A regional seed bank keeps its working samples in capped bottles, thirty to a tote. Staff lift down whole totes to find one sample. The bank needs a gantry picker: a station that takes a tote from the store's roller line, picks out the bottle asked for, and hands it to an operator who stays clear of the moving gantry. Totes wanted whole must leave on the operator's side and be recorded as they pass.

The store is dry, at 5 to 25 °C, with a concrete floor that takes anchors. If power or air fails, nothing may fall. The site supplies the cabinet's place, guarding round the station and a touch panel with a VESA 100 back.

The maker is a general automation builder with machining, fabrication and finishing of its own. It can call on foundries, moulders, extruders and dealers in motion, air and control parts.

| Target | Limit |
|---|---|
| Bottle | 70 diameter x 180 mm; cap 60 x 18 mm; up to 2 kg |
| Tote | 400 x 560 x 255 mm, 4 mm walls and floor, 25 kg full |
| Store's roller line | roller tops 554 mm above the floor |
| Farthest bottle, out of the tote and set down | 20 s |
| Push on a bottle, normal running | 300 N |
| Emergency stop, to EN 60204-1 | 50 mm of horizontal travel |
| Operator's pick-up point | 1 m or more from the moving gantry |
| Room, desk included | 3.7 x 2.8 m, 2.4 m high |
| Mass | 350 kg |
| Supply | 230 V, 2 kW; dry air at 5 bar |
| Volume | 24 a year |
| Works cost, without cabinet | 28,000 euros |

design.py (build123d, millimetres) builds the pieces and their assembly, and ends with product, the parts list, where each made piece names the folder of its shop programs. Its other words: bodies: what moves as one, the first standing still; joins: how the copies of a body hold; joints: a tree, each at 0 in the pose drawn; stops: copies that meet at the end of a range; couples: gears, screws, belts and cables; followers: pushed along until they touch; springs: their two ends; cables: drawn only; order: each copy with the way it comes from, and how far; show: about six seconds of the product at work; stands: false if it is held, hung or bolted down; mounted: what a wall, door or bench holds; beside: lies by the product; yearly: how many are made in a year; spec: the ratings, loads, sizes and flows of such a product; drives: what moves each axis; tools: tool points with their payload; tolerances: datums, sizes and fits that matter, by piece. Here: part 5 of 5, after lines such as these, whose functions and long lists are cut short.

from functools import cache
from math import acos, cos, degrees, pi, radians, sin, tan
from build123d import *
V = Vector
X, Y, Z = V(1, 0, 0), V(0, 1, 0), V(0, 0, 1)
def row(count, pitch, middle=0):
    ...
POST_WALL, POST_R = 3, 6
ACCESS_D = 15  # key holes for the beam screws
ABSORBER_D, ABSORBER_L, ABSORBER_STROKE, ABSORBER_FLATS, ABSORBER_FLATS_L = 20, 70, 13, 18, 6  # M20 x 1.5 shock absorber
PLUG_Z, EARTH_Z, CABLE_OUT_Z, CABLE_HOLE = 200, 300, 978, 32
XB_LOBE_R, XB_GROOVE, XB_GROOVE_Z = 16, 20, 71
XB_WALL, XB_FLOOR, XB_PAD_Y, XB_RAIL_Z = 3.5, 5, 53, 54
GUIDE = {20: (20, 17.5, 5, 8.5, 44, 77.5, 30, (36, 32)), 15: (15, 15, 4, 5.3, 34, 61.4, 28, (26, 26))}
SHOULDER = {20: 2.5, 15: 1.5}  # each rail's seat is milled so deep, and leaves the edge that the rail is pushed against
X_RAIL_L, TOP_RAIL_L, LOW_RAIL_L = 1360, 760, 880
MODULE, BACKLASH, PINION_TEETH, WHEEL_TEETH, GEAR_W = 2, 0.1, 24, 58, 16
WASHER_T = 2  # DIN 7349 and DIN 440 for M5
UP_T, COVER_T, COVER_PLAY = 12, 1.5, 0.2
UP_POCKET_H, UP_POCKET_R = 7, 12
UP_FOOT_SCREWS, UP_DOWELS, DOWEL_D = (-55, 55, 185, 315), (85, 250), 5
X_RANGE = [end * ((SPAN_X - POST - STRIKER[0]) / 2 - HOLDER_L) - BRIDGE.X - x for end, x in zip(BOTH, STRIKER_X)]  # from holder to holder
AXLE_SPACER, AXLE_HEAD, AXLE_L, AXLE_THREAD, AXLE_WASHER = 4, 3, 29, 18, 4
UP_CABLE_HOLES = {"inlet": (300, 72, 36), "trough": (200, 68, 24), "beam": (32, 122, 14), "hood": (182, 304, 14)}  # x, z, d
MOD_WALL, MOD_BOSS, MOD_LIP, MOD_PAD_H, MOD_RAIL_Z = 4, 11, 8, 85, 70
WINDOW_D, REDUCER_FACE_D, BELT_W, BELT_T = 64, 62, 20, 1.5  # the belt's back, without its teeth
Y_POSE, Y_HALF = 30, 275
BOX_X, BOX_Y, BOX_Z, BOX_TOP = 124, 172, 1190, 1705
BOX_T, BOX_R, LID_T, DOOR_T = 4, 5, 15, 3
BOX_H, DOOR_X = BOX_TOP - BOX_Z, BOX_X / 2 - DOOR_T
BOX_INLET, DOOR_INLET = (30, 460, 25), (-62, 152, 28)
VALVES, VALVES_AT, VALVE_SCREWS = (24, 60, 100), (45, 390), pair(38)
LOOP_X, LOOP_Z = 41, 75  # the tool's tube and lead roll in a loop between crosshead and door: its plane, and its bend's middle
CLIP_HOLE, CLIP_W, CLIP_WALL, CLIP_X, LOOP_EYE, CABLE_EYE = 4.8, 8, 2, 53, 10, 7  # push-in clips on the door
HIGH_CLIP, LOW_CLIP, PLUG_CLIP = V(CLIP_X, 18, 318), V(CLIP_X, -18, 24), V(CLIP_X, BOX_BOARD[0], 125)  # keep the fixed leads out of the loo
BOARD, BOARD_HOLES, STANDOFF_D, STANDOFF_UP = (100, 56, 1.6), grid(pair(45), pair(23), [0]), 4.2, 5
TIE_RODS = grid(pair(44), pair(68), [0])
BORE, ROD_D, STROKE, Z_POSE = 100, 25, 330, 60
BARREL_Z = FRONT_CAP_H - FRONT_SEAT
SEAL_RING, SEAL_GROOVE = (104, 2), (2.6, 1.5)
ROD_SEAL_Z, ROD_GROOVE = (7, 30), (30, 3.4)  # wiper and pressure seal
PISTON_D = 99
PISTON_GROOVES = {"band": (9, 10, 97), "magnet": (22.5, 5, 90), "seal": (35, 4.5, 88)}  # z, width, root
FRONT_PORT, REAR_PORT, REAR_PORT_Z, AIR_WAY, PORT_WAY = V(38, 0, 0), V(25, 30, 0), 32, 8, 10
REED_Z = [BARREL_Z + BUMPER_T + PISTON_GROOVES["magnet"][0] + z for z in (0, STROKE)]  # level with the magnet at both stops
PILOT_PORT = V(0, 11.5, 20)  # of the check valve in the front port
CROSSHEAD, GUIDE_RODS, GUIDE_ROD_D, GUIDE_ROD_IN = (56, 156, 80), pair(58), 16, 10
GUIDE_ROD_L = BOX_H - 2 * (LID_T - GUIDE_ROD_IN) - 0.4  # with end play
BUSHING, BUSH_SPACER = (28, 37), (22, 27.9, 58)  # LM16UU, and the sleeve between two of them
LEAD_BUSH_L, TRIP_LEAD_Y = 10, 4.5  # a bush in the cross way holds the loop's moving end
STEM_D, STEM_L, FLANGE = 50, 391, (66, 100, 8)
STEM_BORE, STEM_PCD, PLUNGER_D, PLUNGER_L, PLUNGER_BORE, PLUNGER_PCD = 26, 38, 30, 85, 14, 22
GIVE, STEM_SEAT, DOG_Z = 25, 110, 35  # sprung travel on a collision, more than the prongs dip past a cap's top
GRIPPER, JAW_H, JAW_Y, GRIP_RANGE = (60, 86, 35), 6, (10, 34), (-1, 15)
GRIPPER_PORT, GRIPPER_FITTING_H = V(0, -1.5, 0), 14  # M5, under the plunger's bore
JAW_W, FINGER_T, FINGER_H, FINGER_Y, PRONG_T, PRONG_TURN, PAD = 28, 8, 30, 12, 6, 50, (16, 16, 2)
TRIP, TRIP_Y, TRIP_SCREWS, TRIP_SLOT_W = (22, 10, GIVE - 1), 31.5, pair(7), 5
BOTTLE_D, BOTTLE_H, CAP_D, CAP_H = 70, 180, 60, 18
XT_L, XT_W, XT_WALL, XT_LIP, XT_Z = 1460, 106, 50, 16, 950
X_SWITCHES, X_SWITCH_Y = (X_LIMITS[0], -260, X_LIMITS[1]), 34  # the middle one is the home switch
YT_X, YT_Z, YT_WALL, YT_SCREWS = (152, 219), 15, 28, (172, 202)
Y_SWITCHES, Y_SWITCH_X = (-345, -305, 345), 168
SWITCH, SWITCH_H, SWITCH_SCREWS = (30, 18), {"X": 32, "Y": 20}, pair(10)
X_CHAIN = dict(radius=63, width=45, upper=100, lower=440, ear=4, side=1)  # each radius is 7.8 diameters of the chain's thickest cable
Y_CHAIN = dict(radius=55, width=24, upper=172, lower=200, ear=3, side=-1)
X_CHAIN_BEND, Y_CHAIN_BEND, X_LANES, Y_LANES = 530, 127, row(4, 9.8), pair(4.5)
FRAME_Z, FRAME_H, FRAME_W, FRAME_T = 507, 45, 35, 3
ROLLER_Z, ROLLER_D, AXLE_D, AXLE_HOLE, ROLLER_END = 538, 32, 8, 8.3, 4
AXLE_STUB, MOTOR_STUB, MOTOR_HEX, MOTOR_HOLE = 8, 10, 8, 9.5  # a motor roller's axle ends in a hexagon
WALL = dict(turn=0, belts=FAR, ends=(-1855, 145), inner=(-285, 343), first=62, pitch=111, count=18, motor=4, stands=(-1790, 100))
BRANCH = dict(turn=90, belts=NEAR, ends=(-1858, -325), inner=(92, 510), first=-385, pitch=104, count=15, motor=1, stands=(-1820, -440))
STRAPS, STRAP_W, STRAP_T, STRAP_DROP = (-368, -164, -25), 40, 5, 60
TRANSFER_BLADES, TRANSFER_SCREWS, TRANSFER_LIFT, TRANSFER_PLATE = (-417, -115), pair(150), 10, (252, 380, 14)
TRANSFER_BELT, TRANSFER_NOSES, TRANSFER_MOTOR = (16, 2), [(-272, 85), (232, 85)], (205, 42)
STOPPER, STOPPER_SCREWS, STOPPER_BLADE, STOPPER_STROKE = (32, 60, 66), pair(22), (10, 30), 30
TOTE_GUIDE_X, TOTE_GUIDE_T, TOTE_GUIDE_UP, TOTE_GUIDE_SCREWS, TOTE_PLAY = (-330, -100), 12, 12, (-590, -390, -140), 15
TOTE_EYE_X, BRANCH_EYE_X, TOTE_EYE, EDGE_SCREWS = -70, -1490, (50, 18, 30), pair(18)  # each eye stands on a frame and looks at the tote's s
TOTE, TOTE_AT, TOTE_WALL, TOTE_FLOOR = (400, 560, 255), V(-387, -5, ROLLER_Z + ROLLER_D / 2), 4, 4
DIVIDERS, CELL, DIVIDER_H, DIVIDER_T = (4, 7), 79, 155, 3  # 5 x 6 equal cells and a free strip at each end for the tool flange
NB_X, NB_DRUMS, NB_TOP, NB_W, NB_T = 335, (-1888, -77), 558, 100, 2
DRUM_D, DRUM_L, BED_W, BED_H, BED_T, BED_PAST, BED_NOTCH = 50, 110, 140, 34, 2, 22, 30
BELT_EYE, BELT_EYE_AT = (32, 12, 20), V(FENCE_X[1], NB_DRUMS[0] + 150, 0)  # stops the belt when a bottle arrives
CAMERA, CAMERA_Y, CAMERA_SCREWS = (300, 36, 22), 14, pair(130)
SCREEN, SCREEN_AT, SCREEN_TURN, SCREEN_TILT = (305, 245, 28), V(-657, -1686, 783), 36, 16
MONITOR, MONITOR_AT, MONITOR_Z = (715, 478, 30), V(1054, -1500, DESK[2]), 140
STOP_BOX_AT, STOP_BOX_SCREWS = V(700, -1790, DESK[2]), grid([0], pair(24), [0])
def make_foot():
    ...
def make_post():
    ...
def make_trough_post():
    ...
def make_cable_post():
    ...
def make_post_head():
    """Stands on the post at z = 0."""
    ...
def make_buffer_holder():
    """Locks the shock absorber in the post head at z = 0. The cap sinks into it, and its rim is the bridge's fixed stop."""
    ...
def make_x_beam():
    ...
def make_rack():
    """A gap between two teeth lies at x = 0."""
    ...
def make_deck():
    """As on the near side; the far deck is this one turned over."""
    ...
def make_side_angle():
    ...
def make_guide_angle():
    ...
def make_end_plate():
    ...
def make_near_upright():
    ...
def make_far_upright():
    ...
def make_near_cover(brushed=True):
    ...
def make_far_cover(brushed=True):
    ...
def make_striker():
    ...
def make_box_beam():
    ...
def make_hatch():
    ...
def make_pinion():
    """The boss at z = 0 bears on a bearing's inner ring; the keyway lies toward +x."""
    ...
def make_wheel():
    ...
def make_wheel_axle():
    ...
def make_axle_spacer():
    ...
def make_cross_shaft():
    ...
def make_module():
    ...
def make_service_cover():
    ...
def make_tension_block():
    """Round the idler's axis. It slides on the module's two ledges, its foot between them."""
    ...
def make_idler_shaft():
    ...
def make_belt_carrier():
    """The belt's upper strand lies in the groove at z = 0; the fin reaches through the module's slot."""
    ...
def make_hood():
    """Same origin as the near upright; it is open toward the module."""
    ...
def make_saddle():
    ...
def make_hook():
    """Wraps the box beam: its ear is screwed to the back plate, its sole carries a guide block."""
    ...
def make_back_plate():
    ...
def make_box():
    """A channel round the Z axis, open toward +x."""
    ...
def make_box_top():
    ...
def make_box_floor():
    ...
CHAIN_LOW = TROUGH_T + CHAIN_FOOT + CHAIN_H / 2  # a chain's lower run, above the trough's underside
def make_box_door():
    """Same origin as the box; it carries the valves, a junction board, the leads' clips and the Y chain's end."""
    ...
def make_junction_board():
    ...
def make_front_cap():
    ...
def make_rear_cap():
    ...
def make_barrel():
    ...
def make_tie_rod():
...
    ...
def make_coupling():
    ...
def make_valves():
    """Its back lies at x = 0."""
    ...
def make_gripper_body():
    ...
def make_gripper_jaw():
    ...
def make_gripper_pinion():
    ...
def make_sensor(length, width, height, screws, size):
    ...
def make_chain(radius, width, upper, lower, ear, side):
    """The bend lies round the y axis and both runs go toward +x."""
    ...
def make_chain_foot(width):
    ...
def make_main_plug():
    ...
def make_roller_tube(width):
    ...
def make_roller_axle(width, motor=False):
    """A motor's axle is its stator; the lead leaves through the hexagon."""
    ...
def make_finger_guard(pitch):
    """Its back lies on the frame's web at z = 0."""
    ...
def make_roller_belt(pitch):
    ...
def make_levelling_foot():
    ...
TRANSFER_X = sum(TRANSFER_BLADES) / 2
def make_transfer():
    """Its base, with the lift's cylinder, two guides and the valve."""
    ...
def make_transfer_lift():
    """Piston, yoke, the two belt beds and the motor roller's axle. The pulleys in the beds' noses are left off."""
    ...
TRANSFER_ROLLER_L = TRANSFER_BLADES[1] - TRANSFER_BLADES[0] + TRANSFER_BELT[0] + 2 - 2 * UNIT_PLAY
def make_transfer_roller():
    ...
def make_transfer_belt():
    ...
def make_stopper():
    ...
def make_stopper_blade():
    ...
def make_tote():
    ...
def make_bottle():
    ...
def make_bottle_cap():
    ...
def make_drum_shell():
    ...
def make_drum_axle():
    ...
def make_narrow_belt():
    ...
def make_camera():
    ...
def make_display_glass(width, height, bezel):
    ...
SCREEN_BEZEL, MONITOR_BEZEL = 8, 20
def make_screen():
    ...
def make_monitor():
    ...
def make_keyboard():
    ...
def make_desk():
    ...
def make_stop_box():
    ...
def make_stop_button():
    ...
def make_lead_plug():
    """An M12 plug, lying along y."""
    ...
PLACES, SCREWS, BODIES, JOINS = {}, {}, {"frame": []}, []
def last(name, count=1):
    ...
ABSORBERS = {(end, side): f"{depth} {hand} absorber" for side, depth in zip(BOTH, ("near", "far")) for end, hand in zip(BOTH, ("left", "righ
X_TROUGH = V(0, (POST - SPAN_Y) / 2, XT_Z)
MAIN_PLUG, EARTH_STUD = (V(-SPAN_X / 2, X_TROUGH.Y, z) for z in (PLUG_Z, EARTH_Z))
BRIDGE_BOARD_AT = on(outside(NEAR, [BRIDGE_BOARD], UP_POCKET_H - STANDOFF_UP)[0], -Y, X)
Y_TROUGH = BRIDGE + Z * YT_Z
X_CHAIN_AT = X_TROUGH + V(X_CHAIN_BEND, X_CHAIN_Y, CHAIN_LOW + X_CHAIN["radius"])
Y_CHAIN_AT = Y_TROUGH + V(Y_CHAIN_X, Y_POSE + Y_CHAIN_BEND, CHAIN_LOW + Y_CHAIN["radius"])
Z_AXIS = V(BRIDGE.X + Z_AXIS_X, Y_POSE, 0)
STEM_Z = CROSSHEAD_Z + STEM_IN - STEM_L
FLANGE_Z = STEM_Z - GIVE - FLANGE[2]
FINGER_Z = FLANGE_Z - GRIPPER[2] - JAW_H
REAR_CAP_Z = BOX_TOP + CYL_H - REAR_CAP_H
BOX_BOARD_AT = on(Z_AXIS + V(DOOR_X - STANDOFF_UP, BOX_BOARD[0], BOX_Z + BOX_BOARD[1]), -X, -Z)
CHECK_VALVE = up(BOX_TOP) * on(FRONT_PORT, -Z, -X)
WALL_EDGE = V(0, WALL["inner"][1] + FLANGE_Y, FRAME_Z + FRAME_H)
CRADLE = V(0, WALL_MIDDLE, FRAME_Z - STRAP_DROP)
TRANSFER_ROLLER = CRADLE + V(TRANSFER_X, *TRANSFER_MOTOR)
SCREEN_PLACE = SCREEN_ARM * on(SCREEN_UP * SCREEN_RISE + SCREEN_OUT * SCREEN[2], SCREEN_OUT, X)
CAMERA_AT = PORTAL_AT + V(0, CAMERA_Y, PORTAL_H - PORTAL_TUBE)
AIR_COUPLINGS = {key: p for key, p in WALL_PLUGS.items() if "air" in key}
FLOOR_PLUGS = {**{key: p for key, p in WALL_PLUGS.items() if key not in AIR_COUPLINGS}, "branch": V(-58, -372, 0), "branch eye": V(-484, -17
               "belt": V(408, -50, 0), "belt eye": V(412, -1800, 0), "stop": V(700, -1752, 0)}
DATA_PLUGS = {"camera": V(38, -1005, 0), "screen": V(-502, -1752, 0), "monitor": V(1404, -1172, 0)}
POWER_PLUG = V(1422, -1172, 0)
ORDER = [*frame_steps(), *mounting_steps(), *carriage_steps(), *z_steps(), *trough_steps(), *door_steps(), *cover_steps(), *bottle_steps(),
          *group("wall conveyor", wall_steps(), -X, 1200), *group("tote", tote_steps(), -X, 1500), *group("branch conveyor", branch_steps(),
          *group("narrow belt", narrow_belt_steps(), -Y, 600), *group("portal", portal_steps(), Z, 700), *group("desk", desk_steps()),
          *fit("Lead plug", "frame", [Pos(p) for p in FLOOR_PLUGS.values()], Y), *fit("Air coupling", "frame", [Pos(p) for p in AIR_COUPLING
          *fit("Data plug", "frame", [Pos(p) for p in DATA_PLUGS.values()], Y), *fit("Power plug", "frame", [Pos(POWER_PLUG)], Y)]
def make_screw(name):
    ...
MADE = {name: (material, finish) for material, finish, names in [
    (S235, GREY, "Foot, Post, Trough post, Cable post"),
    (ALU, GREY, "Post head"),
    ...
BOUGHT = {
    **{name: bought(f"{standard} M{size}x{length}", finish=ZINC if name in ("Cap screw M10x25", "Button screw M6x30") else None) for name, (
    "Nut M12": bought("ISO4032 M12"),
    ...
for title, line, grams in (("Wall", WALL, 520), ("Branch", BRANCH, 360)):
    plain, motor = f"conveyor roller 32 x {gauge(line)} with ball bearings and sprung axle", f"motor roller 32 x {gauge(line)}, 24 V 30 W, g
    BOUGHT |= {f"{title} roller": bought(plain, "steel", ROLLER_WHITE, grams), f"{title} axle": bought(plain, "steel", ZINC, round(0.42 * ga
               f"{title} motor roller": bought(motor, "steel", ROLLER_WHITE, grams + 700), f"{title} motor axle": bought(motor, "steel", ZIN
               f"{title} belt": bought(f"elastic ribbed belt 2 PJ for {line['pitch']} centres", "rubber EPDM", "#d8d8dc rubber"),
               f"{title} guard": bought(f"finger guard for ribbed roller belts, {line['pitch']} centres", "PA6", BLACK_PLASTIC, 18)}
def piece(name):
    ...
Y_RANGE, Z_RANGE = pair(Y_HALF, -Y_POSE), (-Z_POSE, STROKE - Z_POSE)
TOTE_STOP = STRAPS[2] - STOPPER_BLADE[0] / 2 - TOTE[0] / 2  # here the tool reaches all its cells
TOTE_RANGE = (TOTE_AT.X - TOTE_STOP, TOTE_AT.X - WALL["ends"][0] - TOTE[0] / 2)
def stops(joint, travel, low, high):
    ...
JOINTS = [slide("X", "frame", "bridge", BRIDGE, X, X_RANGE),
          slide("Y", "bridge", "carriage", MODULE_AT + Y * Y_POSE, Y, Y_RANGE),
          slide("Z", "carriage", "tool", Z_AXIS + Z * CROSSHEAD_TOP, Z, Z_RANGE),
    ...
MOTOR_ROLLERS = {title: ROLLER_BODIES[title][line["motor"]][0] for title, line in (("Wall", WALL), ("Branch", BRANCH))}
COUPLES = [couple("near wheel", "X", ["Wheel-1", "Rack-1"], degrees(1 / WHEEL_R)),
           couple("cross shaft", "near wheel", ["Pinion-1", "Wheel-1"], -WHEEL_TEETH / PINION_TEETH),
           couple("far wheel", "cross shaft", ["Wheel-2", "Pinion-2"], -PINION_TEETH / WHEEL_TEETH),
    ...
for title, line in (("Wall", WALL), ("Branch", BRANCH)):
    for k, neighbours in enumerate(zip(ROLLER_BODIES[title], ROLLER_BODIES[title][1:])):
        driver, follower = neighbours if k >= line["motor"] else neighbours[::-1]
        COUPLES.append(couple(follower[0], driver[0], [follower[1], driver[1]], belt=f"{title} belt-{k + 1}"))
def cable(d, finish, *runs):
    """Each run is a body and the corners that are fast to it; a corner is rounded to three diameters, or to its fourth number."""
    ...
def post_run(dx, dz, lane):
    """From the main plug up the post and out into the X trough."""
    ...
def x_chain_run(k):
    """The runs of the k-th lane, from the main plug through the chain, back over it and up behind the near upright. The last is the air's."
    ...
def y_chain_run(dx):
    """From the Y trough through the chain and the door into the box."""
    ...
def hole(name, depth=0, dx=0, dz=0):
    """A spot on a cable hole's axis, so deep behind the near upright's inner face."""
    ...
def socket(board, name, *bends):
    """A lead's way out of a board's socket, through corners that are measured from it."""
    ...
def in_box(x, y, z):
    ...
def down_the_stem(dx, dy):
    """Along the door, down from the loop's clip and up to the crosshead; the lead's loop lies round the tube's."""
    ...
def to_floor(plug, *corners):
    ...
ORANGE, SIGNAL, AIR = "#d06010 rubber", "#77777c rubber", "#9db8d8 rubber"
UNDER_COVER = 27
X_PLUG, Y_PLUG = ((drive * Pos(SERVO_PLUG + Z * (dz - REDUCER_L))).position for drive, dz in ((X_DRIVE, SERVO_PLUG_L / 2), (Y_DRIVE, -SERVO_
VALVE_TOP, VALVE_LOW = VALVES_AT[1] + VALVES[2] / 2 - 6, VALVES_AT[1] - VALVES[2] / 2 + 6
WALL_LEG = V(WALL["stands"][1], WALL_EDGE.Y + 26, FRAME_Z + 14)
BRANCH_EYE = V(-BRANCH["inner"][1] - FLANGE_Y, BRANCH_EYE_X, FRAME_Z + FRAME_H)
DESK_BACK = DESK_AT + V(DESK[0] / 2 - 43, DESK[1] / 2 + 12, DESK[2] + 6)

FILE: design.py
TRANSFER_SIDE, STOPPER_SIDE = CRADLE + V(TRANSFER_X + TRANSFER_PLATE[0] / 2, 0, 8), CRADLE + V(STRAPS[2] + STOPPER[0] / 2, 0, 8)


def from_cradle(plug, *corners):
    """A lead of the transfer or the stopper: under the rollers to the wall conveyor's back, and down."""
    y, z = corners[-1].Y, corners[-1].Z
    return to_floor(plug, *corners, V(plug.X - 8, y, z), V(plug.X - 8, WALL_LEG.Y + 4, 420), V(plug.X, WALL_LEG.Y + 4, 350))


# Supply rails, all from the cabinet, which stands apart with the main switch, a breaker for each rail and a 30 mA RCD:
#   230 V 10 A to two servo drives with overload protection. Each feeds its motor (X 2.8 A, 8.4 peak; Y 1.6 A, 4.8 peak) and
#     reads its encoder through one chain-rated hybrid cable, 4 x 0.5 mm2 and a shielded pair, from the main plug through the X chain.
#     They work at 2 m/s2 at most, at which the pads hold 2 kg upright, and trip on a following error.
#     They are released only while the upper reed switch reports the tool up.
#   24 V 2 A for the gantry: the signal cable, 12 x 0.25 mm2, to the junction board in the near upright (inputs: three
#     Y switches), and on through the Y chain to the one in the box (inputs: two reed switches and the trip switch;
#     fused outputs: the coils for Z down, Z up and the gripper, 0.13 A). The three X switches go straight to the main plug;
#     an X limit switch makes the drive brake as the stop button does, within 20 ms.
#   24 V 20 A for the conveyors' motors alone: two motor rollers, the transfer's, which runs both ways, and the drum motor
#     (1.3 A, 3 peak: 12 A together). Each has its driver card, an electronic fuse of 4 A, a lead of 0.75 mm2 and an M12 plug.
#   24 V 10 A for the controls (6 A together), with an electronic fuse for each lead: 6 A for the PC (3.75 A, 1.5 mm2, power plug),
#     2 A for the Ethernet switch, and 1 A each for the three eyes and for valve and switches of the transfer and of the stopper.
#     The wall conveyor's eye slows a tote to 50 mm/s before the stopper; the other two halt branch and narrow belt at the operator's end.
#     The wall conveyor backs a tote for the branch from the stopper to the branch's middle, the branch runs down over 200 past its eye,
#     and the narrow belt steps, each by its motor's Hall pulses.
#   48 V 0.6 A over Ethernet: one Cat 6 lead each takes power to the camera and the touch panel, and their data to the switch.
#     A third links the PC to it, and so to the controller.
#   The stop button opens both channels of the safety relay, for a stop of category 1: both servo drives brake at 5 m/s2 (25 mm from
#     full speed), lose their torque 0.2 s later and short their windings, as they also do when the mains fail. The relay cuts the four
#     driver cards and the valves of Z, transfer and stopper at once, and the gantry's air at the cabinet's soft-start and dump valve.
#     The Z valve springs to its closed centre and the tool stops where it is, the transfer sinks and the blade stands up.
#     The gripper's spring keeps the bottle.
#     The gantry is open, so the room's light curtain must be wired to the same relay; it belongs to the site.
#   Air at 0.5 MPa: an 8 tube through both chains to the valve terminal; a 6 tube each to the valves on the transfer and the stopper.
#     The cylinder runs differentially at 0.3 MPa. Its rod side is always fed, and lifts with 2200 N; one coil of the 5/3 valve lets the same air
#     onto the piston's top, so that only the rod's area pushes down: 150 N, or 230 with the tool's weight (330 if the regulator fails).
#     The check valve in the front port opens only with that air, and keeps the tool up if a hose comes off. Flow controls set both speeds.
#     The other coil vents the piston's top; with neither, the valve shuts that air in, and the non-return valve the rod side's.
#     The valve's second outlet is plugged. The 3/2 valve opens the gripper through one 4 tube.
#   The main plug's earth core goes to a stud of its own on the post, on bare metal; each servo has its own earth core,
#     which also earths the bridge. All else carries 48 V at most. Cable ties on the chains' end brackets take the strain.
CABLES = [
    cable(8, ORANGE, *x_chain_run(0), ("bridge", hole("inlet", UNDER_COVER, -10), hole("beam", UNDER_COVER, 200, -10), hole("beam", UNDER_COVER),
                                       hole("beam", -14), hole("beam", -40, -2, -11), X_PLUG - Y * 20, X_PLUG)),
    cable(7, SIGNAL, *x_chain_run(1), ("bridge", hole("inlet", UNDER_COVER - 3, -1), *socket(BRIDGE_BOARD_AT, "in", (55, 0, 10))[::-1])),
    cable(8, ORANGE, *x_chain_run(2), ("bridge", hole("inlet", UNDER_COVER, 8), hole("inlet", UNDER_COVER, 8, 80), hole("hood", UNDER_COVER),
                                       V(hole("hood").X, Y_PLUG.Y, Y_PLUG.Z), Y_PLUG)),
    cable(8, AIR, *x_chain_run(3), ("bridge", V(Y_CHAIN_AT.X + Y_LANES[1], X_CHAIN_AT.Y + X_LANES[0], hole("inlet").Z - 17)), *y_chain_run(Y_LANES[1]),
          ("carriage", in_box(36, DOOR_INLET[0] - Y_LANES[1], VALVE_LOW), in_box(54, VALVES_AT[0] - VALVES[1] / 2 - 25, VALVE_LOW + 30), in_box(54, VALVES_AT[0] - VALVES[1] / 2, VALVE_LOW + 30))),
    cable(7, SIGNAL, ("bridge", *socket(BRIDGE_BOARD_AT, "on", (-35, 0, 8), (-35, -92, 8)), hole("trough", 18, -4), hole("trough", -30, -4),
                      V(Y_CHAIN_AT.X + Y_LANES[0], -400, Y_TROUGH.Z + CHAIN_LOW)),
          *y_chain_run(Y_LANES[0]), ("carriage", in_box(36, DOOR_INLET[0] - Y_LANES[0], DOOR_INLET[1] - 50),
                                     *[in_box(CLIP_X, y, LOW_CLIP.Z) for y in (DOOR_INLET[0] - Y_LANES[0], PLUG_CLIP.Y)],
                                     in_box(*(PLUG_CLIP + Z * 15)), *socket(BOX_BOARD_AT, "in", (32, 0, 8))[::-1])),
    *[cable(3, SIGNAL, ("frame", *post_run(11, dz, X_TROUGH.Y + 14)[:4], X_TROUGH + V(70 - XT_L / 2, 14, 9 + dz),
                        X_TROUGH + V(x - 20, 14, 9 + dz), X_TROUGH + V(x, X_SWITCH_Y - SWITCH[1] / 2, 9 + dz))) for x, dz in zip(X_SWITCHES, row(3, 3.2))],
    *[cable(3, SIGNAL, ("bridge", *socket(BRIDGE_BOARD_AT, k, (0, -22, 5)), hole("trough", 12, 5, dz), hole("trough", -14, 5, dz),
                        *[Y_TROUGH + V(YT_X[0] + 4, lane, 9 + dz) for lane in (-420, y - 20)], Y_TROUGH + V(Y_SWITCH_X - SWITCH[1] / 2, y, 9 + dz)))
      for k, (y, dz) in enumerate(zip(Y_SWITCHES, row(3, 3.2)))],
    cable(5, SIGNAL, ("carriage", *socket(BOX_BOARD_AT, "valves", (-25, 0, 10), (-110, -12, 10)), in_box(50, VALVES_AT[0] - 8, VALVE_LOW - 4))),
    cable(8, AIR, ("carriage", in_box(42, VALVES_AT[0] - 19, VALVE_TOP), in_box(42, VALVES_AT[0] - 19, VALVE_TOP + 16), Z_AXIS + FRONT_PORT + Z * (BOX_TOP - 42),
                   Z_AXIS + FRONT_PORT + Z * (BOX_TOP - 24))),
    cable(8, AIR, ("carriage", in_box(42, VALVES_AT[0], VALVE_TOP), in_box(42, VALVES_AT[0], BOX_INLET[1] - 2), in_box(BOX_INLET[0] - 3, BOX_Y / 2 - 12, BOX_INLET[1] - 2),
                   in_box(REAR_PORT.X, BOX_Y / 2 + 22, BOX_INLET[1] - 2), Z_AXIS + V(REAR_PORT.X, BOX_Y / 2 + 15, REAR_CAP_Z + REAR_PORT_Z - 26))),
    cable(4, AIR, ("carriage", in_box(52, VALVES_AT[0], VALVE_TOP + 6), in_box(52, VALVES_AT[0], BOX_H - PILOT_PORT.Z - 8),
                   *[(CHECK_VALVE * Pos(PILOT_PORT + Y * d)).position for d in (14, 0)])),
    *[cable(3, "black rubber", ("carriage", Z_AXIS + TIE_RODS[3] + V(0, 10, BOX_TOP + z), Z_AXIS + V(TIE_RODS[3].X, BOX_Y / 2 + 9 - 4 * k, BOX_TOP + z),
                                in_box(BOX_INLET[0] + 6 - k, BOX_Y / 2 + 9 - 4 * k, BOX_INLET[1] + 1 + 4 * k), in_box(BOX_INLET[0] + 6 - k, BOX_Y / 2 - 9, BOX_INLET[1] + 1 + 4 * k),
                                in_box(33 + 4 * k, BOX_Y / 2 - 7, VALVE_LOW - 20), *socket(BOX_BOARD_AT, k, (0, 0, 21 - 4 * k))[::-1])) for k, z in enumerate(REED_Z)],
    cable(4, AIR, ("carriage", *[in_box(42, VALVES_AT[0] + 19, z) for z in (VALVE_LOW, HIGH_CLIP.Z)]), *down_the_stem(-1.5, GRIPPER_PORT.Y),
          ("gripper", Z_AXIS + GRIPPER_PORT + Z * (FLANGE_Z + GRIPPER_FITTING_H))),
    cable(3, "black rubber", ("carriage", *socket(BOX_BOARD_AT, 2, (0, 14, 11), (-62, 14, 11), (-76, 20, -4))), *down_the_stem(2, TRIP_LEAD_Y),
          ("gripper", *[Z_AXIS + V(0, y, FLANGE_Z + z) for y, z in ((TRIP_LEAD_Y, 1.8), (TRIP_Y, 1.8), (TRIP_Y, FLANGE[2]))])),
    cable(4, "#8fb020 rubber", ("frame", MAIN_PLUG + V(0, 12, 36), MAIN_PLUG + V(0, 12, 52), EARTH_STUD + V(0, 3, -LUG_L - 12), EARTH_STUD + V(0, 3, -LUG_L))),
    cable(5, SIGNAL, to_floor(FLOOR_PLUGS["wall"], *[V(rollers(WALL)[WALL["motor"]], y, ROLLER_Z) for y in (WALL["inner"][1] + MOTOR_STUB, WALL_LEG.Y)], WALL_LEG)),
    cable(4, SIGNAL, to_floor(FLOOR_PLUGS["eye"], *[WALL_EDGE + V(TOTE_EYE_X, y, 12) for y in (TOTE_EYE[1] / 2, 34)], WALL_LEG + V(18, 8, 10))),
    cable(5, SIGNAL, ("transfer", *[TRANSFER_ROLLER + X * (TRANSFER_ROLLER_L / 2 + d) for d in (4, 30)]),
          from_cradle(FLOOR_PLUGS["transfer motor"], TRANSFER_SIDE + V(110, TRANSFER_MOTOR[0], 10))),
    cable(4, SIGNAL, from_cradle(FLOOR_PLUGS["transfer valve"], TRANSFER_SIDE + Y * (TRANSFER_SCREWS[1] + 25))),
    cable(6, AIR, from_cradle(AIR_COUPLINGS["transfer air"], TRANSFER_SIDE + Y * (TRANSFER_SCREWS[1] - 25))),
    cable(4, SIGNAL, from_cradle(FLOOR_PLUGS["stopper valve"], STOPPER_SIDE + Y * 8)),
    cable(6, AIR, from_cradle(AIR_COUPLINGS["stopper air"], STOPPER_SIDE - Y * 8)),
    cable(5, SIGNAL, to_floor(FLOOR_PLUGS["branch"], *[V(x - BRANCH["inner"][0], rollers(BRANCH)[BRANCH["motor"]], ROLLER_Z) for x in (MOTOR_STUB, 42)],
                              V(42 - BRANCH["inner"][0], BRANCH["stands"][1] + 27, FRAME_Z))),
    cable(4, SIGNAL, to_floor(FLOOR_PLUGS["branch eye"], *[BRANCH_EYE + V(-x, 0, z) for x, z in ((TOTE_EYE[1] / 2, 12), (34, 12), (34, -FRAME_H - 15))],
                              *[V(FLOOR_PLUGS["branch eye"].X, y, FRAME_Z - 15) for y in (BRANCH_EYE_X, -1793)])),
    cable(5, SIGNAL, to_floor(FLOOR_PLUGS["belt"], *[V(NB_X + DRUM_L / 2 + 7, NB_DRUMS[1], z) for z in (DRUM_Z - 9, 470)])),
    cable(3, SIGNAL, to_floor(FLOOR_PLUGS["belt eye"], *[BELT_EYE_AT + V(NB_X + x, 0, BED_Z + 6) for x in (BELT_EYE[1] / 2, 19)], V(FLOOR_PLUGS["belt eye"].X, -1841, BED_Z - BED_H))),
    cable(6, "white rubber", to_floor(DATA_PLUGS["camera"], *[CAMERA_AT + V(x, 0, -8) for x in (CAMERA[0] / 2, CAMERA[0] / 2 + 30)],
                                      *[CAMERA_AT + V(x, 21, -4) for x in (CAMERA[0] / 2 + 70, PORTAL_X + 20)], V(DATA_PLUGS["camera"].X, CAMERA_AT.Y + 21, 200))),
    cable(6, "black rubber", to_floor(DATA_PLUGS["screen"], *[(SCREEN_PLACE * Pos(85, -70, -SCREEN[2] - d)).position for d in (0, 20)],
                                      V(-BRANCH["inner"][1] - 84, -1550, FRAME_Z + 70), V(-BRANCH["inner"][1] - 84, -1560, FRAME_Z - 10),
                                      V(DATA_PLUGS["screen"].X, -1760, FRAME_Z - 12), V(DATA_PLUGS["screen"].X, -1793, FRAME_Z - 50))),
    *[cable(6, "white rubber", to_floor(plug, *[MONITOR_AT + V(200 + dx, MONITOR[2] + d, MONITOR_Z + 30) for d in (0, 25)],
                                        MONITOR_AT + V(200 + dx, 90, 4), DESK_BACK + X * dx)) for plug, dx in ((POWER_PLUG, 0), (DATA_PLUGS["monitor"], -18))],
    cable(5, "white rubber", to_floor(FLOOR_PLUGS["stop"], *[STOP_BOX_AT + V(0, -y, 6) for y in (34, 58)], STOP_BOX_AT + V(0, -58, -45), STOP_BOX_AT + V(0, -3, -90)))]

if __name__ == "__main__":
    assembly = Compound(children=[
        *[place * make_foot() for place in PLACES["Foot"]],  # Foot
        *[place * make_trough_post() for place in PLACES["Trough post"]],  # Trough post
        *[place * make_post_head() for place in PLACES["Post head"]],  # Post head
        *[place * make_buffer_holder() for place in PLACES["Buffer holder"]],  # Buffer holder
        *[place * make_absorber() for place in PLACES["Shock absorber"]],  # Shock absorber
        *[place * make_absorber_rod() for place in PLACES["Absorber rod"]],  # Absorber rod
        *[place * make_absorber_cap() for place in PLACES["Absorber cap"]],  # Absorber cap
        *[place * make_buffer() for place in PLACES["Buffer"]],  # Buffer
        *[place * make_x_beam() for place in PLACES["X beam"]],  # X beam
        *[place * make_rack() for place in PLACES["Rack"]],  # Rack
        *[place * make_rail(20, X_RAIL_L) for place in PLACES["X rail"]],  # X rail
        *[place * make_guide_block(20) for place in PLACES["Block 20"]],  # Block 20
        *[place * make_hole_plug(ACCESS_D, POST_WALL) for place in PLACES["Hole plug"]],  # Hole plug
        *[place * make_cable_post() for place in PLACES["Cable post"]],  # Cable post
        *[place * make_post() for place in PLACES["Post"]],  # Post
        *[place * make_x_trough() for place in PLACES["X trough"]],  # X trough
        *[place * make_sensor(*SWITCH, SWITCH_H["X"], SWITCH_SCREWS, 3) for place in PLACES["X switch"]],  # X switch
        *[place * make_fastener("ISO10511", 3) for place in PLACES["Lock nut M3"]],  # Lock nut M3
        *[place * make_chain_foot(X_CHAIN["width"]) for place in PLACES["X chain foot"]],  # X chain foot
        *[place * make_fastener("ISO10511", 4) for place in PLACES["Lock nut M4"]],  # Lock nut M4
        *[place * make_rivet_nut(6) for place in PLACES["Rivet nut M6"]],  # Rivet nut M6
        *[place * make_grommet(CABLE_HOLE, POST_WALL) for place in PLACES["Post grommet"]],  # Post grommet
        *[place * make_rivet_nut(4) for place in PLACES["Rivet nut M4"]],  # Rivet nut M4
        *[place * make_main_plug() for place in PLACES["Main plug"]],  # Main plug
        *[place * make_earth_lug() for place in PLACES["Earth lug"]],  # Earth lug
        *[place * make_guide_angle() for place in PLACES["Guide angle"]],  # Guide angle
        *[place * make_shim() for place in PLACES["Shim"]],  # Shim
        *[place * make_near_upright() for place in PLACES["Near upright"]],  # Near upright
        *[place * make_ring(0, DOWEL_D, 20) for place in PLACES["Dowel"]],  # Dowel
        *[place * make_grommet(UP_CABLE_HOLES["inlet"][2], UP_T - UP_POCKET_H) for place in PLACES["Inlet grommet"]],  # Inlet grommet
        *[place * make_grommet(UP_CABLE_HOLES["trough"][2], UP_T - UP_POCKET_H) for place in PLACES["Trough grommet"]],  # Trough grommet
        *[place * make_grommet(UP_CABLE_HOLES["beam"][2], UP_T) for place in PLACES["Motor grommet"]],  # Motor grommet
        *[place * make_reducer_case() for place in PLACES["Reducer case"]],  # Reducer case
        *[place * make_reducer_output() for place in PLACES["Reducer output"]],  # Reducer output
        *[place * make_reducer_input() for place in PLACES["Reducer input"]],  # Reducer input
        *[place * make_servo_case(400) for place in PLACES["X servo"]],  # X servo
        *[place * make_servo_rotor(400) for place in PLACES["X rotor"]],  # X rotor
        *[place * make_hood_post() for place in PLACES["Hood post"]],  # Hood post
        *[place * make_ring(3, STANDOFF_D, 10) for place in PLACES["Stand-off M3x10"]],  # Stand-off M3x10
        *[place * make_junction_board() for place in PLACES["Junction board"]],  # Junction board
        *[place * make_box_beam() for place in PLACES["Box beam"]],  # Box beam
        *[place * make_rail(15, LOW_RAIL_L) for place in PLACES["Low rail"]],  # Low rail
        *[place * make_hatch() for place in PLACES["Hatch"]],  # Hatch
        *[place * make_guide_block(15) for place in PLACES["Block 15"]],  # Block 15
        *[place * make_tension_block() for place in PLACES["Tension block"]],  # Tension block
        *[place * make_inner_ring("6902") for place in PLACES["Inner ring 6902"]],  # Inner ring 6902
        *[place * make_outer_ring("6902") for place in PLACES["Outer ring 6902"]],  # Outer ring 6902
        *[place * make_idler_shaft() for place in PLACES["Idler shaft"]],  # Idler shaft
        *[place * make_idler_pulley() for place in PLACES["Idler pulley"]],  # Idler pulley
        *[place * make_idler_sleeve() for place in PLACES["Idler sleeve"]],  # Idler sleeve

        *[place * make_module() for place in PLACES["Module"]],  # Module
        *[place * make_servo_case(200) for place in PLACES["Y servo"]],  # Y servo
        *[place * make_servo_rotor(200) for place in PLACES["Y rotor"]],  # Y rotor
        *[place * make_key() for place in PLACES["Key"]],  # Key
        *[place * make_pulley() for place in PLACES["Pulley"]],  # Pulley
        *[place * make_ring(5.3, 15, WASHER_T) for place in PLACES["Washer M5"]],  # Washer M5
        *[place * make_ring(5.5, 18, WASHER_T) for place in PLACES["Pulley washer"]],  # Pulley washer
        *[place * make_belt_carrier() for place in PLACES["Belt carrier"]],  # Belt carrier
        *[place * make_belt_clamp() for place in PLACES["Belt clamp"]],  # Belt clamp
        *[place * make_y_belt() for place in PLACES["Y belt"]],  # Y belt
        *[place * make_hole_plug(WINDOW_D, MOD_WALL) for place in PLACES["Window plug"]],  # Window plug
        *[place * make_service_cover() for place in PLACES["Service cover"]],  # Service cover
        *[place * make_rail(15, TOP_RAIL_L) for place in PLACES["Top rail"]],  # Top rail
        *[place * make_saddle() for place in PLACES["Saddle"]],  # Saddle
        *[place * make_far_upright() for place in PLACES["Far upright"]],  # Far upright
        *[place * make_cross_shaft() for place in PLACES["Cross shaft"]],  # Cross shaft
        *[place * make_inner_ring("6002") for place in PLACES["Inner ring 6002"]],  # Inner ring 6002
        *[place * make_outer_ring("6002") for place in PLACES["Outer ring 6002"]],  # Outer ring 6002
        *[place * make_pinion() for place in PLACES["Pinion"]],  # Pinion
        *[place * make_wheel() for place in PLACES["Wheel"]],  # Wheel
        *[place * make_wheel_axle() for place in PLACES["Wheel axle"]],  # Wheel axle
        *[place * make_axle_spacer() for place in PLACES["Axle spacer"]],  # Axle spacer
        *[place * make_ring(8.4, 23, AXLE_WASHER) for place in PLACES["Washer M8"]],  # Washer M8
        *[place * make_deck() for place in PLACES["Deck"]],  # Deck
        *[place * make_striker() for place in PLACES["Striker"]],  # Striker
        *[place * make_side_angle() for place in PLACES["Side angle"]],  # Side angle
        *[place * make_end_plate() for place in PLACES["End plate"]],  # End plate
        *[place * make_hook() for place in PLACES["Hook"]],  # Hook
        *[place * make_back_plate() for place in PLACES["Back plate"]],  # Back plate
        *[place * make_box() for place in PLACES["Box"]],  # Box
        *[place * make_rod_bush() for place in PLACES["Rod bush"]],  # Rod bush
        *[place * make_o_ring(31, 2) for place in PLACES["Bush seal"]],  # Bush seal
        *[place * make_lip_seal(ROD_GROOVE[0], ROD_D - 0.7, ROD_GROOVE[1] - 0.2) for place in PLACES["Rod seal"]],  # Rod seal
        *[place * make_lip_seal(ROD_GROOVE[0], ROD_D - 0.6, ROD_GROOVE[1] - 0.2) for place in PLACES["Wiper"]],  # Wiper
        *[place * make_front_cap() for place in PLACES["Front cap"]],  # Front cap
        *[place * make_o_ring(*SEAL_RING) for place in PLACES["Barrel seal"]],  # Barrel seal
        *[place * make_bumper() for place in PLACES["Bumper"]],  # Bumper
        *[place * make_air_fitting(False) for place in PLACES["Check valve"]],  # Check valve
        *[place * make_piston() for place in PLACES["Piston"]],  # Piston
        *[place * make_piston_rod() for place in PLACES["Piston rod"]],  # Piston rod
        *[place * make_lip_seal(PISTON_GROOVES["seal"][2], BORE + 1.5, PISTON_GROOVES["seal"][1] - 0.3) for place in PLACES["Piston seal"]],  # Piston seal
        *[place * make_band("band", BORE - 0.15) for place in PLACES["Wear band"]],  # Wear band
        *[place * make_band("magnet", PISTON_D - 1) for place in PLACES["Magnet band"]],  # Magnet band
        *[place * make_rear_cap() for place in PLACES["Rear cap"]],  # Rear cap
        *[place * make_air_fitting(True) for place in PLACES["Elbow fitting"]],  # Elbow fitting
        *[place * make_tie_rod() for place in PLACES["Tie rod"]],  # Tie rod
        *[place * make_reed_switch() for place in PLACES["Reed switch"]],  # Reed switch
        *[place * make_fastener("ISO4032", 12) for place in PLACES["Nut M12"]],  # Nut M12
        *[place * make_barrel() for place in PLACES["Barrel"]],  # Barrel
        *[place * make_box_top() for place in PLACES["Box top"]],  # Box top
        *[place * make_crosshead() for place in PLACES["Crosshead"]],  # Crosshead
        *[place * make_ring(GUIDE_ROD_D + 0.04, *BUSHING) for place in PLACES["Ball bush"]],  # Ball bush
        *[place * make_bush_spacer() for place in PLACES["Bush spacer"]],  # Bush spacer
        *[place * make_stem() for place in PLACES["Stem"]],  # Stem
        *[place * make_coupling() for place in PLACES["Floating coupling"]],  # Floating coupling
        *[place * make_ring(0, GUIDE_ROD_D, GUIDE_ROD_L) for place in PLACES["Guide rod"]],  # Guide rod
        *[place * make_box_floor() for place in PLACES["Box floor"]],  # Box floor
        *[place * make_gripper_body() for place in PLACES["Gripper"]],  # Gripper
        *[place * make_gripper_jaw() for place in PLACES["Far jaw"]],  # Far jaw
        *[place * make_gripper_jaw() for place in PLACES["Near jaw"]],  # Near jaw
        *[place * make_gripper_pinion() for place in PLACES["Gripper pinion"]],  # Gripper pinion
        *[place * make_gripper_fitting() for place in PLACES["Gripper fitting"]],  # Gripper fitting
        *[place * make_plunger() for place in PLACES["Plunger"]],  # Plunger
        *[place * make_tool_flange() for place in PLACES["Tool flange"]],  # Tool flange
        *[place * make_sensor(*TRIP, TRIP_SCREWS, 3) for place in PLACES["Trip switch"]],  # Trip switch
        *[place * make_finger() for place in PLACES["Finger"]],  # Finger
        *[place * make_finger_pad() for place in PLACES["Finger pad"]],  # Finger pad
        *[place * make_stem_spring() for place in PLACES["Stem spring"]],  # Stem spring
        *[place * make_y_trough() for place in PLACES["Y trough"]],  # Y trough
        *[place * make_sensor(*SWITCH, SWITCH_H["Y"], SWITCH_SCREWS, 3) for place in PLACES["Y switch"]],  # Y switch
        *[place * make_chain_foot(Y_CHAIN["width"]) for place in PLACES["Y chain foot"]],  # Y chain foot
        *[place * make_chain(**X_CHAIN) for place in PLACES["X chain"]],  # X chain
        *[place * make_chain_arm() for place in PLACES["Chain arm"]],  # Chain arm
        *[place * make_box_door() for place in PLACES["Box door"]],  # Box door
        *[place * make_valves() for place in PLACES["Valve block"]],  # Valve block
        *[place * make_ring(3, STANDOFF_D, 8) for place in PLACES["Stand-off M3x8"]],  # Stand-off M3x8
        *[place * make_clip(LOOP_EYE, DOOR_X - LOOP_X) for place in PLACES["Loop clip"]],  # Loop clip
        *[place * make_clip(CABLE_EYE, DOOR_X - CLIP_X) for place in PLACES["Cable clip"]],  # Cable clip
        *[place * make_lead_bush() for place in PLACES["Lead bush"]],  # Lead bush
        *[place * make_grommet(DOOR_INLET[2], DOOR_T) for place in PLACES["Door grommet"]],  # Door grommet
        *[place * make_grommet(BOX_INLET[2], BOX_T) for place in PLACES["Box grommet"]],  # Box grommet
        *[place * make_chain(**Y_CHAIN) for place in PLACES["Y chain"]],  # Y chain
        *[place * make_hood() for place in PLACES["Hood"]],  # Hood
        *[place * make_near_cover() for place in PLACES["Near cover"]],  # Near cover
        *[place * make_far_cover() for place in PLACES["Far cover"]],  # Far cover
        *[place * make_bottle() for place in PLACES["Bottle"]],  # Bottle
        *[place * make_bottle_cap() for place in PLACES["Bottle cap"]],  # Bottle cap
        *[place * make_transfer() for place in PLACES["Transfer"]],  # Transfer
        *[place * make_transfer_lift() for place in PLACES["Transfer lift"]],  # Transfer lift
        *[place * make_transfer_roller() for place in PLACES["Transfer roller"]],  # Transfer roller
        *[place * make_transfer_belt() for place in PLACES["Transfer belt"]],  # Transfer belt
        *[place * make_strap() for place in PLACES["Strap"]],  # Strap
        *[place * make_stopper() for place in PLACES["Stopper"]],  # Stopper
        *[place * make_stopper_blade() for place in PLACES["Stopper blade"]],  # Stopper blade
        *[place * make_wall_brace() for place in PLACES["Wall brace"]],  # Wall brace
        *[place * make_leg() for place in PLACES["Leg"]],  # Leg
        *[place * make_leg_plate() for place in PLACES["Leg plate"]],  # Leg plate
        *[place * make_levelling_foot() for place in PLACES["Levelling foot"]],  # Levelling foot
        *[place * make_wall_frame_front() for place in PLACES["Wall frame front"]],  # Wall frame front
        *[place * make_fastener("ISO10511", 6) for place in PLACES["Lock nut M6"]],  # Lock nut M6
        *[place * make_roller_tube(gauge(WALL)) for place in PLACES["Wall roller"]],  # Wall roller
        *[place * make_roller_axle(gauge(WALL)) for place in PLACES["Wall axle"]],  # Wall axle
        *[place * make_roller_tube(gauge(WALL)) for place in PLACES["Wall motor roller"]],  # Wall motor roller
        *[place * make_roller_axle(gauge(WALL), motor=True) for place in PLACES["Wall motor axle"]],  # Wall motor axle
        *[place * make_torque_plate() for place in PLACES["Torque plate"]],  # Torque plate
        *[place * make_finger_guard(WALL["pitch"]) for place in PLACES["Wall guard"]],  # Wall guard
        *[place * make_roller_belt(WALL["pitch"]) for place in PLACES["Wall belt"]],  # Wall belt
        *[place * make_wall_frame_back() for place in PLACES["Wall frame back"]],  # Wall frame back
        *[place * make_ring(6.4, 16, TOTE_GUIDE_UP) for place in PLACES["Guide spacer"]],  # Guide spacer
        *[place * make_tote_guide() for place in PLACES["Tote guide"]],  # Tote guide
        *[place * make_sensor(*TOTE_EYE, EDGE_SCREWS, 4) for place in PLACES["Tote eye"]],  # Tote eye
        *[place * make_tote() for place in PLACES["Tote"]],  # Tote
        *[place * make_long_divider() for place in PLACES["Long divider"]],  # Long divider
        *[place * make_cross_divider() for place in PLACES["Cross divider"]],  # Cross divider
        *[place * make_screen() for place in PLACES["Screen"]],  # Screen
        *[place * make_display_glass(*SCREEN[:2], SCREEN_BEZEL) for place in PLACES["Screen glass"]],  # Screen glass
        *[place * make_branch_brace() for place in PLACES["Branch brace"]],  # Branch brace
        *[place * make_branch_frame_right() for place in PLACES["Branch frame right"]],  # Branch frame right
        *[place * make_roller_tube(gauge(BRANCH)) for place in PLACES["Branch roller"]],  # Branch roller
        *[place * make_roller_axle(gauge(BRANCH)) for place in PLACES["Branch axle"]],  # Branch axle
        *[place * make_roller_tube(gauge(BRANCH)) for place in PLACES["Branch motor roller"]],  # Branch motor roller
        *[place * make_roller_axle(gauge(BRANCH), motor=True) for place in PLACES["Branch motor axle"]],  # Branch motor axle
        *[place * make_finger_guard(BRANCH["pitch"]) for place in PLACES["Branch guard"]],  # Branch guard
        *[place * make_roller_belt(BRANCH["pitch"]) for place in PLACES["Branch belt"]],  # Branch belt
        *[place * make_branch_frame_left() for place in PLACES["Branch frame left"]],  # Branch frame left
        *[place * make_screen_arm() for place in PLACES["Screen arm"]],  # Screen arm
        *[place * make_belt_bed() for place in PLACES["Belt bed"]],  # Belt bed
        *[place * make_drum_shell() for place in PLACES["Idler drum"]],  # Idler drum
        *[place * make_drum_axle() for place in PLACES["Idler drum axle"]],  # Idler drum axle
        *[place * make_drum_shell() for place in PLACES["Motor drum"]],  # Motor drum
        *[place * make_drum_axle() for place in PLACES["Motor drum axle"]],  # Motor drum axle
        *[place * make_narrow_belt() for place in PLACES["Narrow belt"]],  # Narrow belt
        *[place * make_belt_leg() for place in PLACES["Belt leg"]],  # Belt leg
        *[place * make_sensor(*BELT_EYE, SWITCH_SCREWS, 3) for place in PLACES["Belt eye"]],  # Belt eye
        *[place * make_fence_post() for place in PLACES["Fence post"]],  # Fence post
        *[place * make_fence() for place in PLACES["Fence"]],  # Fence
        *[place * make_portal_beam() for place in PLACES["Portal beam"]],  # Portal beam
        *[place * make_portal_leg() for place in PLACES["Portal leg"]],  # Portal leg
        *[place * make_portal_foot() for place in PLACES["Portal foot"]],  # Portal foot
        *[place * make_rivet_nut(5) for place in PLACES["Rivet nut M5"]],  # Rivet nut M5
        *[place * make_camera() for place in PLACES["Camera"]],  # Camera
        *[place * make_desk() for place in PLACES["Desk"]],  # Desk
        *[place * make_monitor() for place in PLACES["Monitor"]],  # Monitor
        *[place * make_display_glass(*MONITOR[:2], MONITOR_BEZEL) for place in PLACES["Monitor glass"]],  # Monitor glass
        *[place * make_keyboard() for place in PLACES["Keyboard"]],  # Keyboard
        *[place * make_stop_box() for place in PLACES["Stop box"]],  # Stop box
        *[place * make_stop_button() for place in PLACES["Stop button"]],  # Stop button
        *[place * make_lead_plug() for place in PLACES["Lead plug"]],  # Lead plug
        *[place * make_lead_plug() for place in PLACES["Air coupling"]],  # Air coupling
        *[place * make_lead_plug() for place in PLACES["Data plug"]],  # Data plug
        *[place * make_lead_plug() for place in PLACES["Power plug"]],  # Power plug
        *[place * make_screw("Countersunk screw M3x6") for place in PLACES["Countersunk screw M3x6"]],  # Countersunk screw M3x6
        *[place * make_screw("Countersunk screw M4x12") for place in PLACES["Countersunk screw M4x12"]],  # Countersunk screw M4x12
        *[place * make_screw("Countersunk screw M4x16") for place in PLACES["Countersunk screw M4x16"]],  # Countersunk screw M4x16
        *[place * make_screw("Countersunk screw M5x16") for place in PLACES["Countersunk screw M5x16"]],  # Countersunk screw M5x16
        *[place * make_screw("Set screw M3x5") for place in PLACES["Set screw M3x5"]],  # Set screw M3x5
        *[place * make_screw("Set screw M4x6") for place in PLACES["Set screw M4x6"]],  # Set screw M4x6
        *[place * make_screw("Set screw M4x8") for place in PLACES["Set screw M4x8"]],  # Set screw M4x8
        *[place * make_screw("Set screw M5x16") for place in PLACES["Set screw M5x16"]],  # Set screw M5x16
        *[place * make_screw("Cap screw M3x6") for place in PLACES["Cap screw M3x6"]],  # Cap screw M3x6
        *[place * make_screw("Cap screw M3x25") for place in PLACES["Cap screw M3x25"]],  # Cap screw M3x25
        *[place * make_screw("Cap screw M3x35") for place in PLACES["Cap screw M3x35"]],  # Cap screw M3x35
        *[place * make_screw("Cap screw M4x10") for place in PLACES["Cap screw M4x10"]],  # Cap screw M4x10
        *[place * make_screw("Cap screw M4x16") for place in PLACES["Cap screw M4x16"]],  # Cap screw M4x16
        *[place * make_screw("Cap screw M4x20") for place in PLACES["Cap screw M4x20"]],  # Cap screw M4x20
        *[place * make_screw("Cap screw M4x35") for place in PLACES["Cap screw M4x35"]],  # Cap screw M4x35
        *[place * make_screw("Cap screw M5x12") for place in PLACES["Cap screw M5x12"]],  # Cap screw M5x12
        *[place * make_screw("Cap screw M5x16") for place in PLACES["Cap screw M5x16"]],  # Cap screw M5x16
        *[place * make_screw("Cap screw M5x20") for place in PLACES["Cap screw M5x20"]],  # Cap screw M5x20
        *[place * make_screw("Cap screw M5x30") for place in PLACES["Cap screw M5x30"]],  # Cap screw M5x30
        *[place * make_screw("Cap screw M5x35") for place in PLACES["Cap screw M5x35"]],  # Cap screw M5x35
        *[place * make_screw("Cap screw M6x12") for place in PLACES["Cap screw M6x12"]],  # Cap screw M6x12
        *[place * make_screw("Cap screw M6x16") for place in PLACES["Cap screw M6x16"]],  # Cap screw M6x16
        *[place * make_screw("Cap screw M6x25") for place in PLACES["Cap screw M6x25"]],  # Cap screw M6x25
        *[place * make_screw("Cap screw M6x35") for place in PLACES["Cap screw M6x35"]],  # Cap screw M6x35
        *[place * make_screw("Cap screw M8x25") for place in PLACES["Cap screw M8x25"]],  # Cap screw M8x25
        *[place * make_screw("Cap screw M8x40") for place in PLACES["Cap screw M8x40"]],  # Cap screw M8x40
        *[place * make_screw("Cap screw M10x25") for place in PLACES["Cap screw M10x25"]],  # Cap screw M10x25
        *[place * make_screw("Button screw M4x10") for place in PLACES["Button screw M4x10"]],  # Button screw M4x10
        *[place * make_screw("Button screw M4x12") for place in PLACES["Button screw M4x12"]],  # Button screw M4x12
        *[place * make_screw("Button screw M4x16") for place in PLACES["Button screw M4x16"]],  # Button screw M4x16
        *[place * make_screw("Button screw M4x25") for place in PLACES["Button screw M4x25"]],  # Button screw M4x25
        *[place * make_screw("Button screw M5x10") for place in PLACES["Button screw M5x10"]],  # Button screw M5x10
        *[place * make_screw("Button screw M5x12") for place in PLACES["Button screw M5x12"]],  # Button screw M5x12
        *[place * make_screw("Button screw M5x16") for place in PLACES["Button screw M5x16"]],  # Button screw M5x16
        *[place * make_screw("Button screw M6x12") for place in PLACES["Button screw M6x12"]],  # Button screw M6x12
        *[place * make_screw("Button screw M6x16") for place in PLACES["Button screw M6x16"]],  # Button screw M6x16
        *[place * make_screw("Button screw M6x30") for place in PLACES["Button screw M6x30"]],  # Button screw M6x30
        *[place * make_screw("Button screw M8x20") for place in PLACES["Button screw M8x20"]],  # Button screw M8x20
    ])

product = {
    "name": "Gantry picker for a seed vault",
    "yearly": 24,
    "pieces": {**{name: piece(name) for name in MADE}, **BOUGHT},
    "bodies": BODIES,
    "joins": JOINS,
    "joints": JOINTS,
    "stops": [*stops("X", X_RANGE, ["Striker-1", "Buffer holder-1"], ["Striker-2", "Buffer holder-2"]),
              *[stop for k, rod in enumerate(ABSORBERS.values(), 1) for stop in stops(rod, (0, ABSORBER_STROKE), *2 * [[f"Absorber rod-{k}", f"Shock absorber-{k}"]])],
              *stops("Y", Y_RANGE, ["Back plate-1", "Buffer-1"], ["Back plate-1", "Buffer-2"]),
              *stops("Z", Z_RANGE, ["Piston-1", "Bumper-1"], ["Piston-1", "Bumper-2"]),
              *stops("give", (0, GIVE), ["Plunger-1", "Set screw M5x16-1"], ["Tool flange-1", "Stem-1"]),
              *stops("grip", GRIP_RANGE, ["Far jaw-1", "Gripper-1"], ["Far jaw-1", "Gripper-1"]),
              *stops("stopper", (0, STOPPER_STROKE), ["Stopper blade-1", "Stopper-1"], ["Stopper blade-1", "Stopper-1"]),
              *stops("transfer", (0, TRANSFER_LIFT), ["Transfer lift-1", "Transfer-1"], ["Transfer lift-1", "Transfer-1"]),
              {"joint": "tote", "at": TOTE_RANGE[0], "between": ["Tote-1", "Stopper blade-1"]}],
    "couples": COUPLES,
    "followers": [{"joint": rod, "between": [f"Absorber cap-{k}", f"Striker-{k}"], "toward": -1} for k, rod in enumerate(ABSORBERS.values(), 1)],
    "springs": [{"copy": "Stem spring-1", "from": ["gripper", list(Z_AXIS + Z * (STEM_Z - GIVE + PLUNGER_L))], "to": ["tool", list(Z_AXIS + Z * (STEM_Z + STEM_SEAT))]}],
    "cables": CABLES,
    "drives": [{"joint": "X", "by": ["X servo-1", "X rotor-1"], "rated": 470, "peak": 1400, "speed": 500},
               {"joint": "Y", "by": ["Y servo-1", "Y rotor-1"], "rated": 245, "peak": 730, "speed": 500},
               # Z's forces are those of the up stroke at 0.3 MPa, with and without the seals' friction; the check valve holds it up
               {"joint": "Z", "by": ["Barrel-1", "Piston-1"], "rated": 2100, "peak": 2200, "speed": 250},
               {"joint": "grip", "by": ["Gripper-1", "Far jaw-1"], "rated": 90, "peak": 90, "speed": 50},
               *[{"joint": joint, "by": [f"{title} motor axle-1", f"{title} motor roller-1"], "rated": 1.2, "peak": 2.5, "speed": 1070}
                 for title, joint in MOTOR_ROLLERS.items()],
               {"joint": "stopper", "by": ["Stopper-1", "Stopper blade-1"], "rated": 140, "peak": 155, "speed": 150},
               {"joint": "transfer", "by": ["Transfer-1", "Transfer lift-1"], "rated": 880, "peak": 980, "speed": 50},
               {"joint": "transfer roller", "by": ["Transfer lift-1", "Transfer roller-1"], "rated": 1.2, "peak": 2.5, "speed": 1070},
               {"joint": "motor drum", "by": ["Motor drum axle-1", "Motor drum-1"], "rated": 1.8, "peak": 3.5, "speed": 690}],
    "tools": [{"on": "Gripper-1", "at": list(Z_AXIS + Z * (FINGER_Z - FINGER_H + CAP_H / 2)), "payload_kg": 2}],
    # The rack's seat is held to the rail's shoulder
    "tolerances": {"X beam": {"datums": [[0, XB_PAD_Y + SHOULDER[20] / 2, XB_RAIL_Z - GUIDE[20][0] / 2]],
                              "features": [{"at": [0, GEAR_W / 2, XB_GROOVE_Z], "place": 0.05}]}},
    "order": ORDER,
    "show": [{"move": {"Z": Z_RANGE[1], "tote": TOTE_RANGE[0], MOTOR_ROLLERS["Wall"]: -degrees(2 * TOTE_RANGE[0] / ROLLER_D)}, "seconds": 1.1},
             {"move": {"X": TOTE_STOP - 2 * CELL - Z_AXIS.X, "Y": TOTE_AT.Y + 2.5 * CELL - Y_POSE}, "seconds": 1.6},
             {"move": {"Z": Z_RANGE[0]}, "seconds": 1.3},
             {"move": {"grip": GRIP_RANGE[1]}, "seconds": 0.3},
             {"move": {"grip": 0}, "seconds": 0.3},
             {"move": {"Z": Z_RANGE[1]}, "seconds": 1.3},
             {"move": {"X": 0, "Y": -200}, "seconds": 1.6},
             {"move": {"Z": Z_RANGE[0]}, "seconds": 1.3},
             {"move": {"grip": GRIP_RANGE[1]}, "seconds": 0.3},
             {"move": {"motor drum": 360}, "seconds": 0.6}],
    "stands": False,
    # Posts, conveyors and portal take the site's anchors, so that the taught cells stay where they are; the desk stands free beside them
    "mounted": [*last("Foot", 4), *last("Levelling foot", 8), *last("Belt leg", 2), *last("Portal foot", 2)],
    "beside": ["Desk-1"],
    "spec": {"grams": 285000, "volts": 230, "watts": 2000, "mates": [["Screen arm-1", "VESA 100"]],
             "loads": [{"in": "Barrel-1", "bar": 6}],
             "flows": [{"of": "air", "bar": 5, "in": list(Z_AXIS + port), "out": list(Z_AXIS + room), "bore": 6} for port, room in (
                 (V(REAR_PORT.X, BOX_Y / 2 + 15, REAR_CAP_Z + REAR_PORT_Z - 22), REAR_PORT + Z * (REAR_CAP_Z - 5)),
                 (FRONT_PORT + Z * (BOX_TOP - 20), FRONT_PORT + Z * (BOX_TOP + BARREL_Z + 10)))]}}
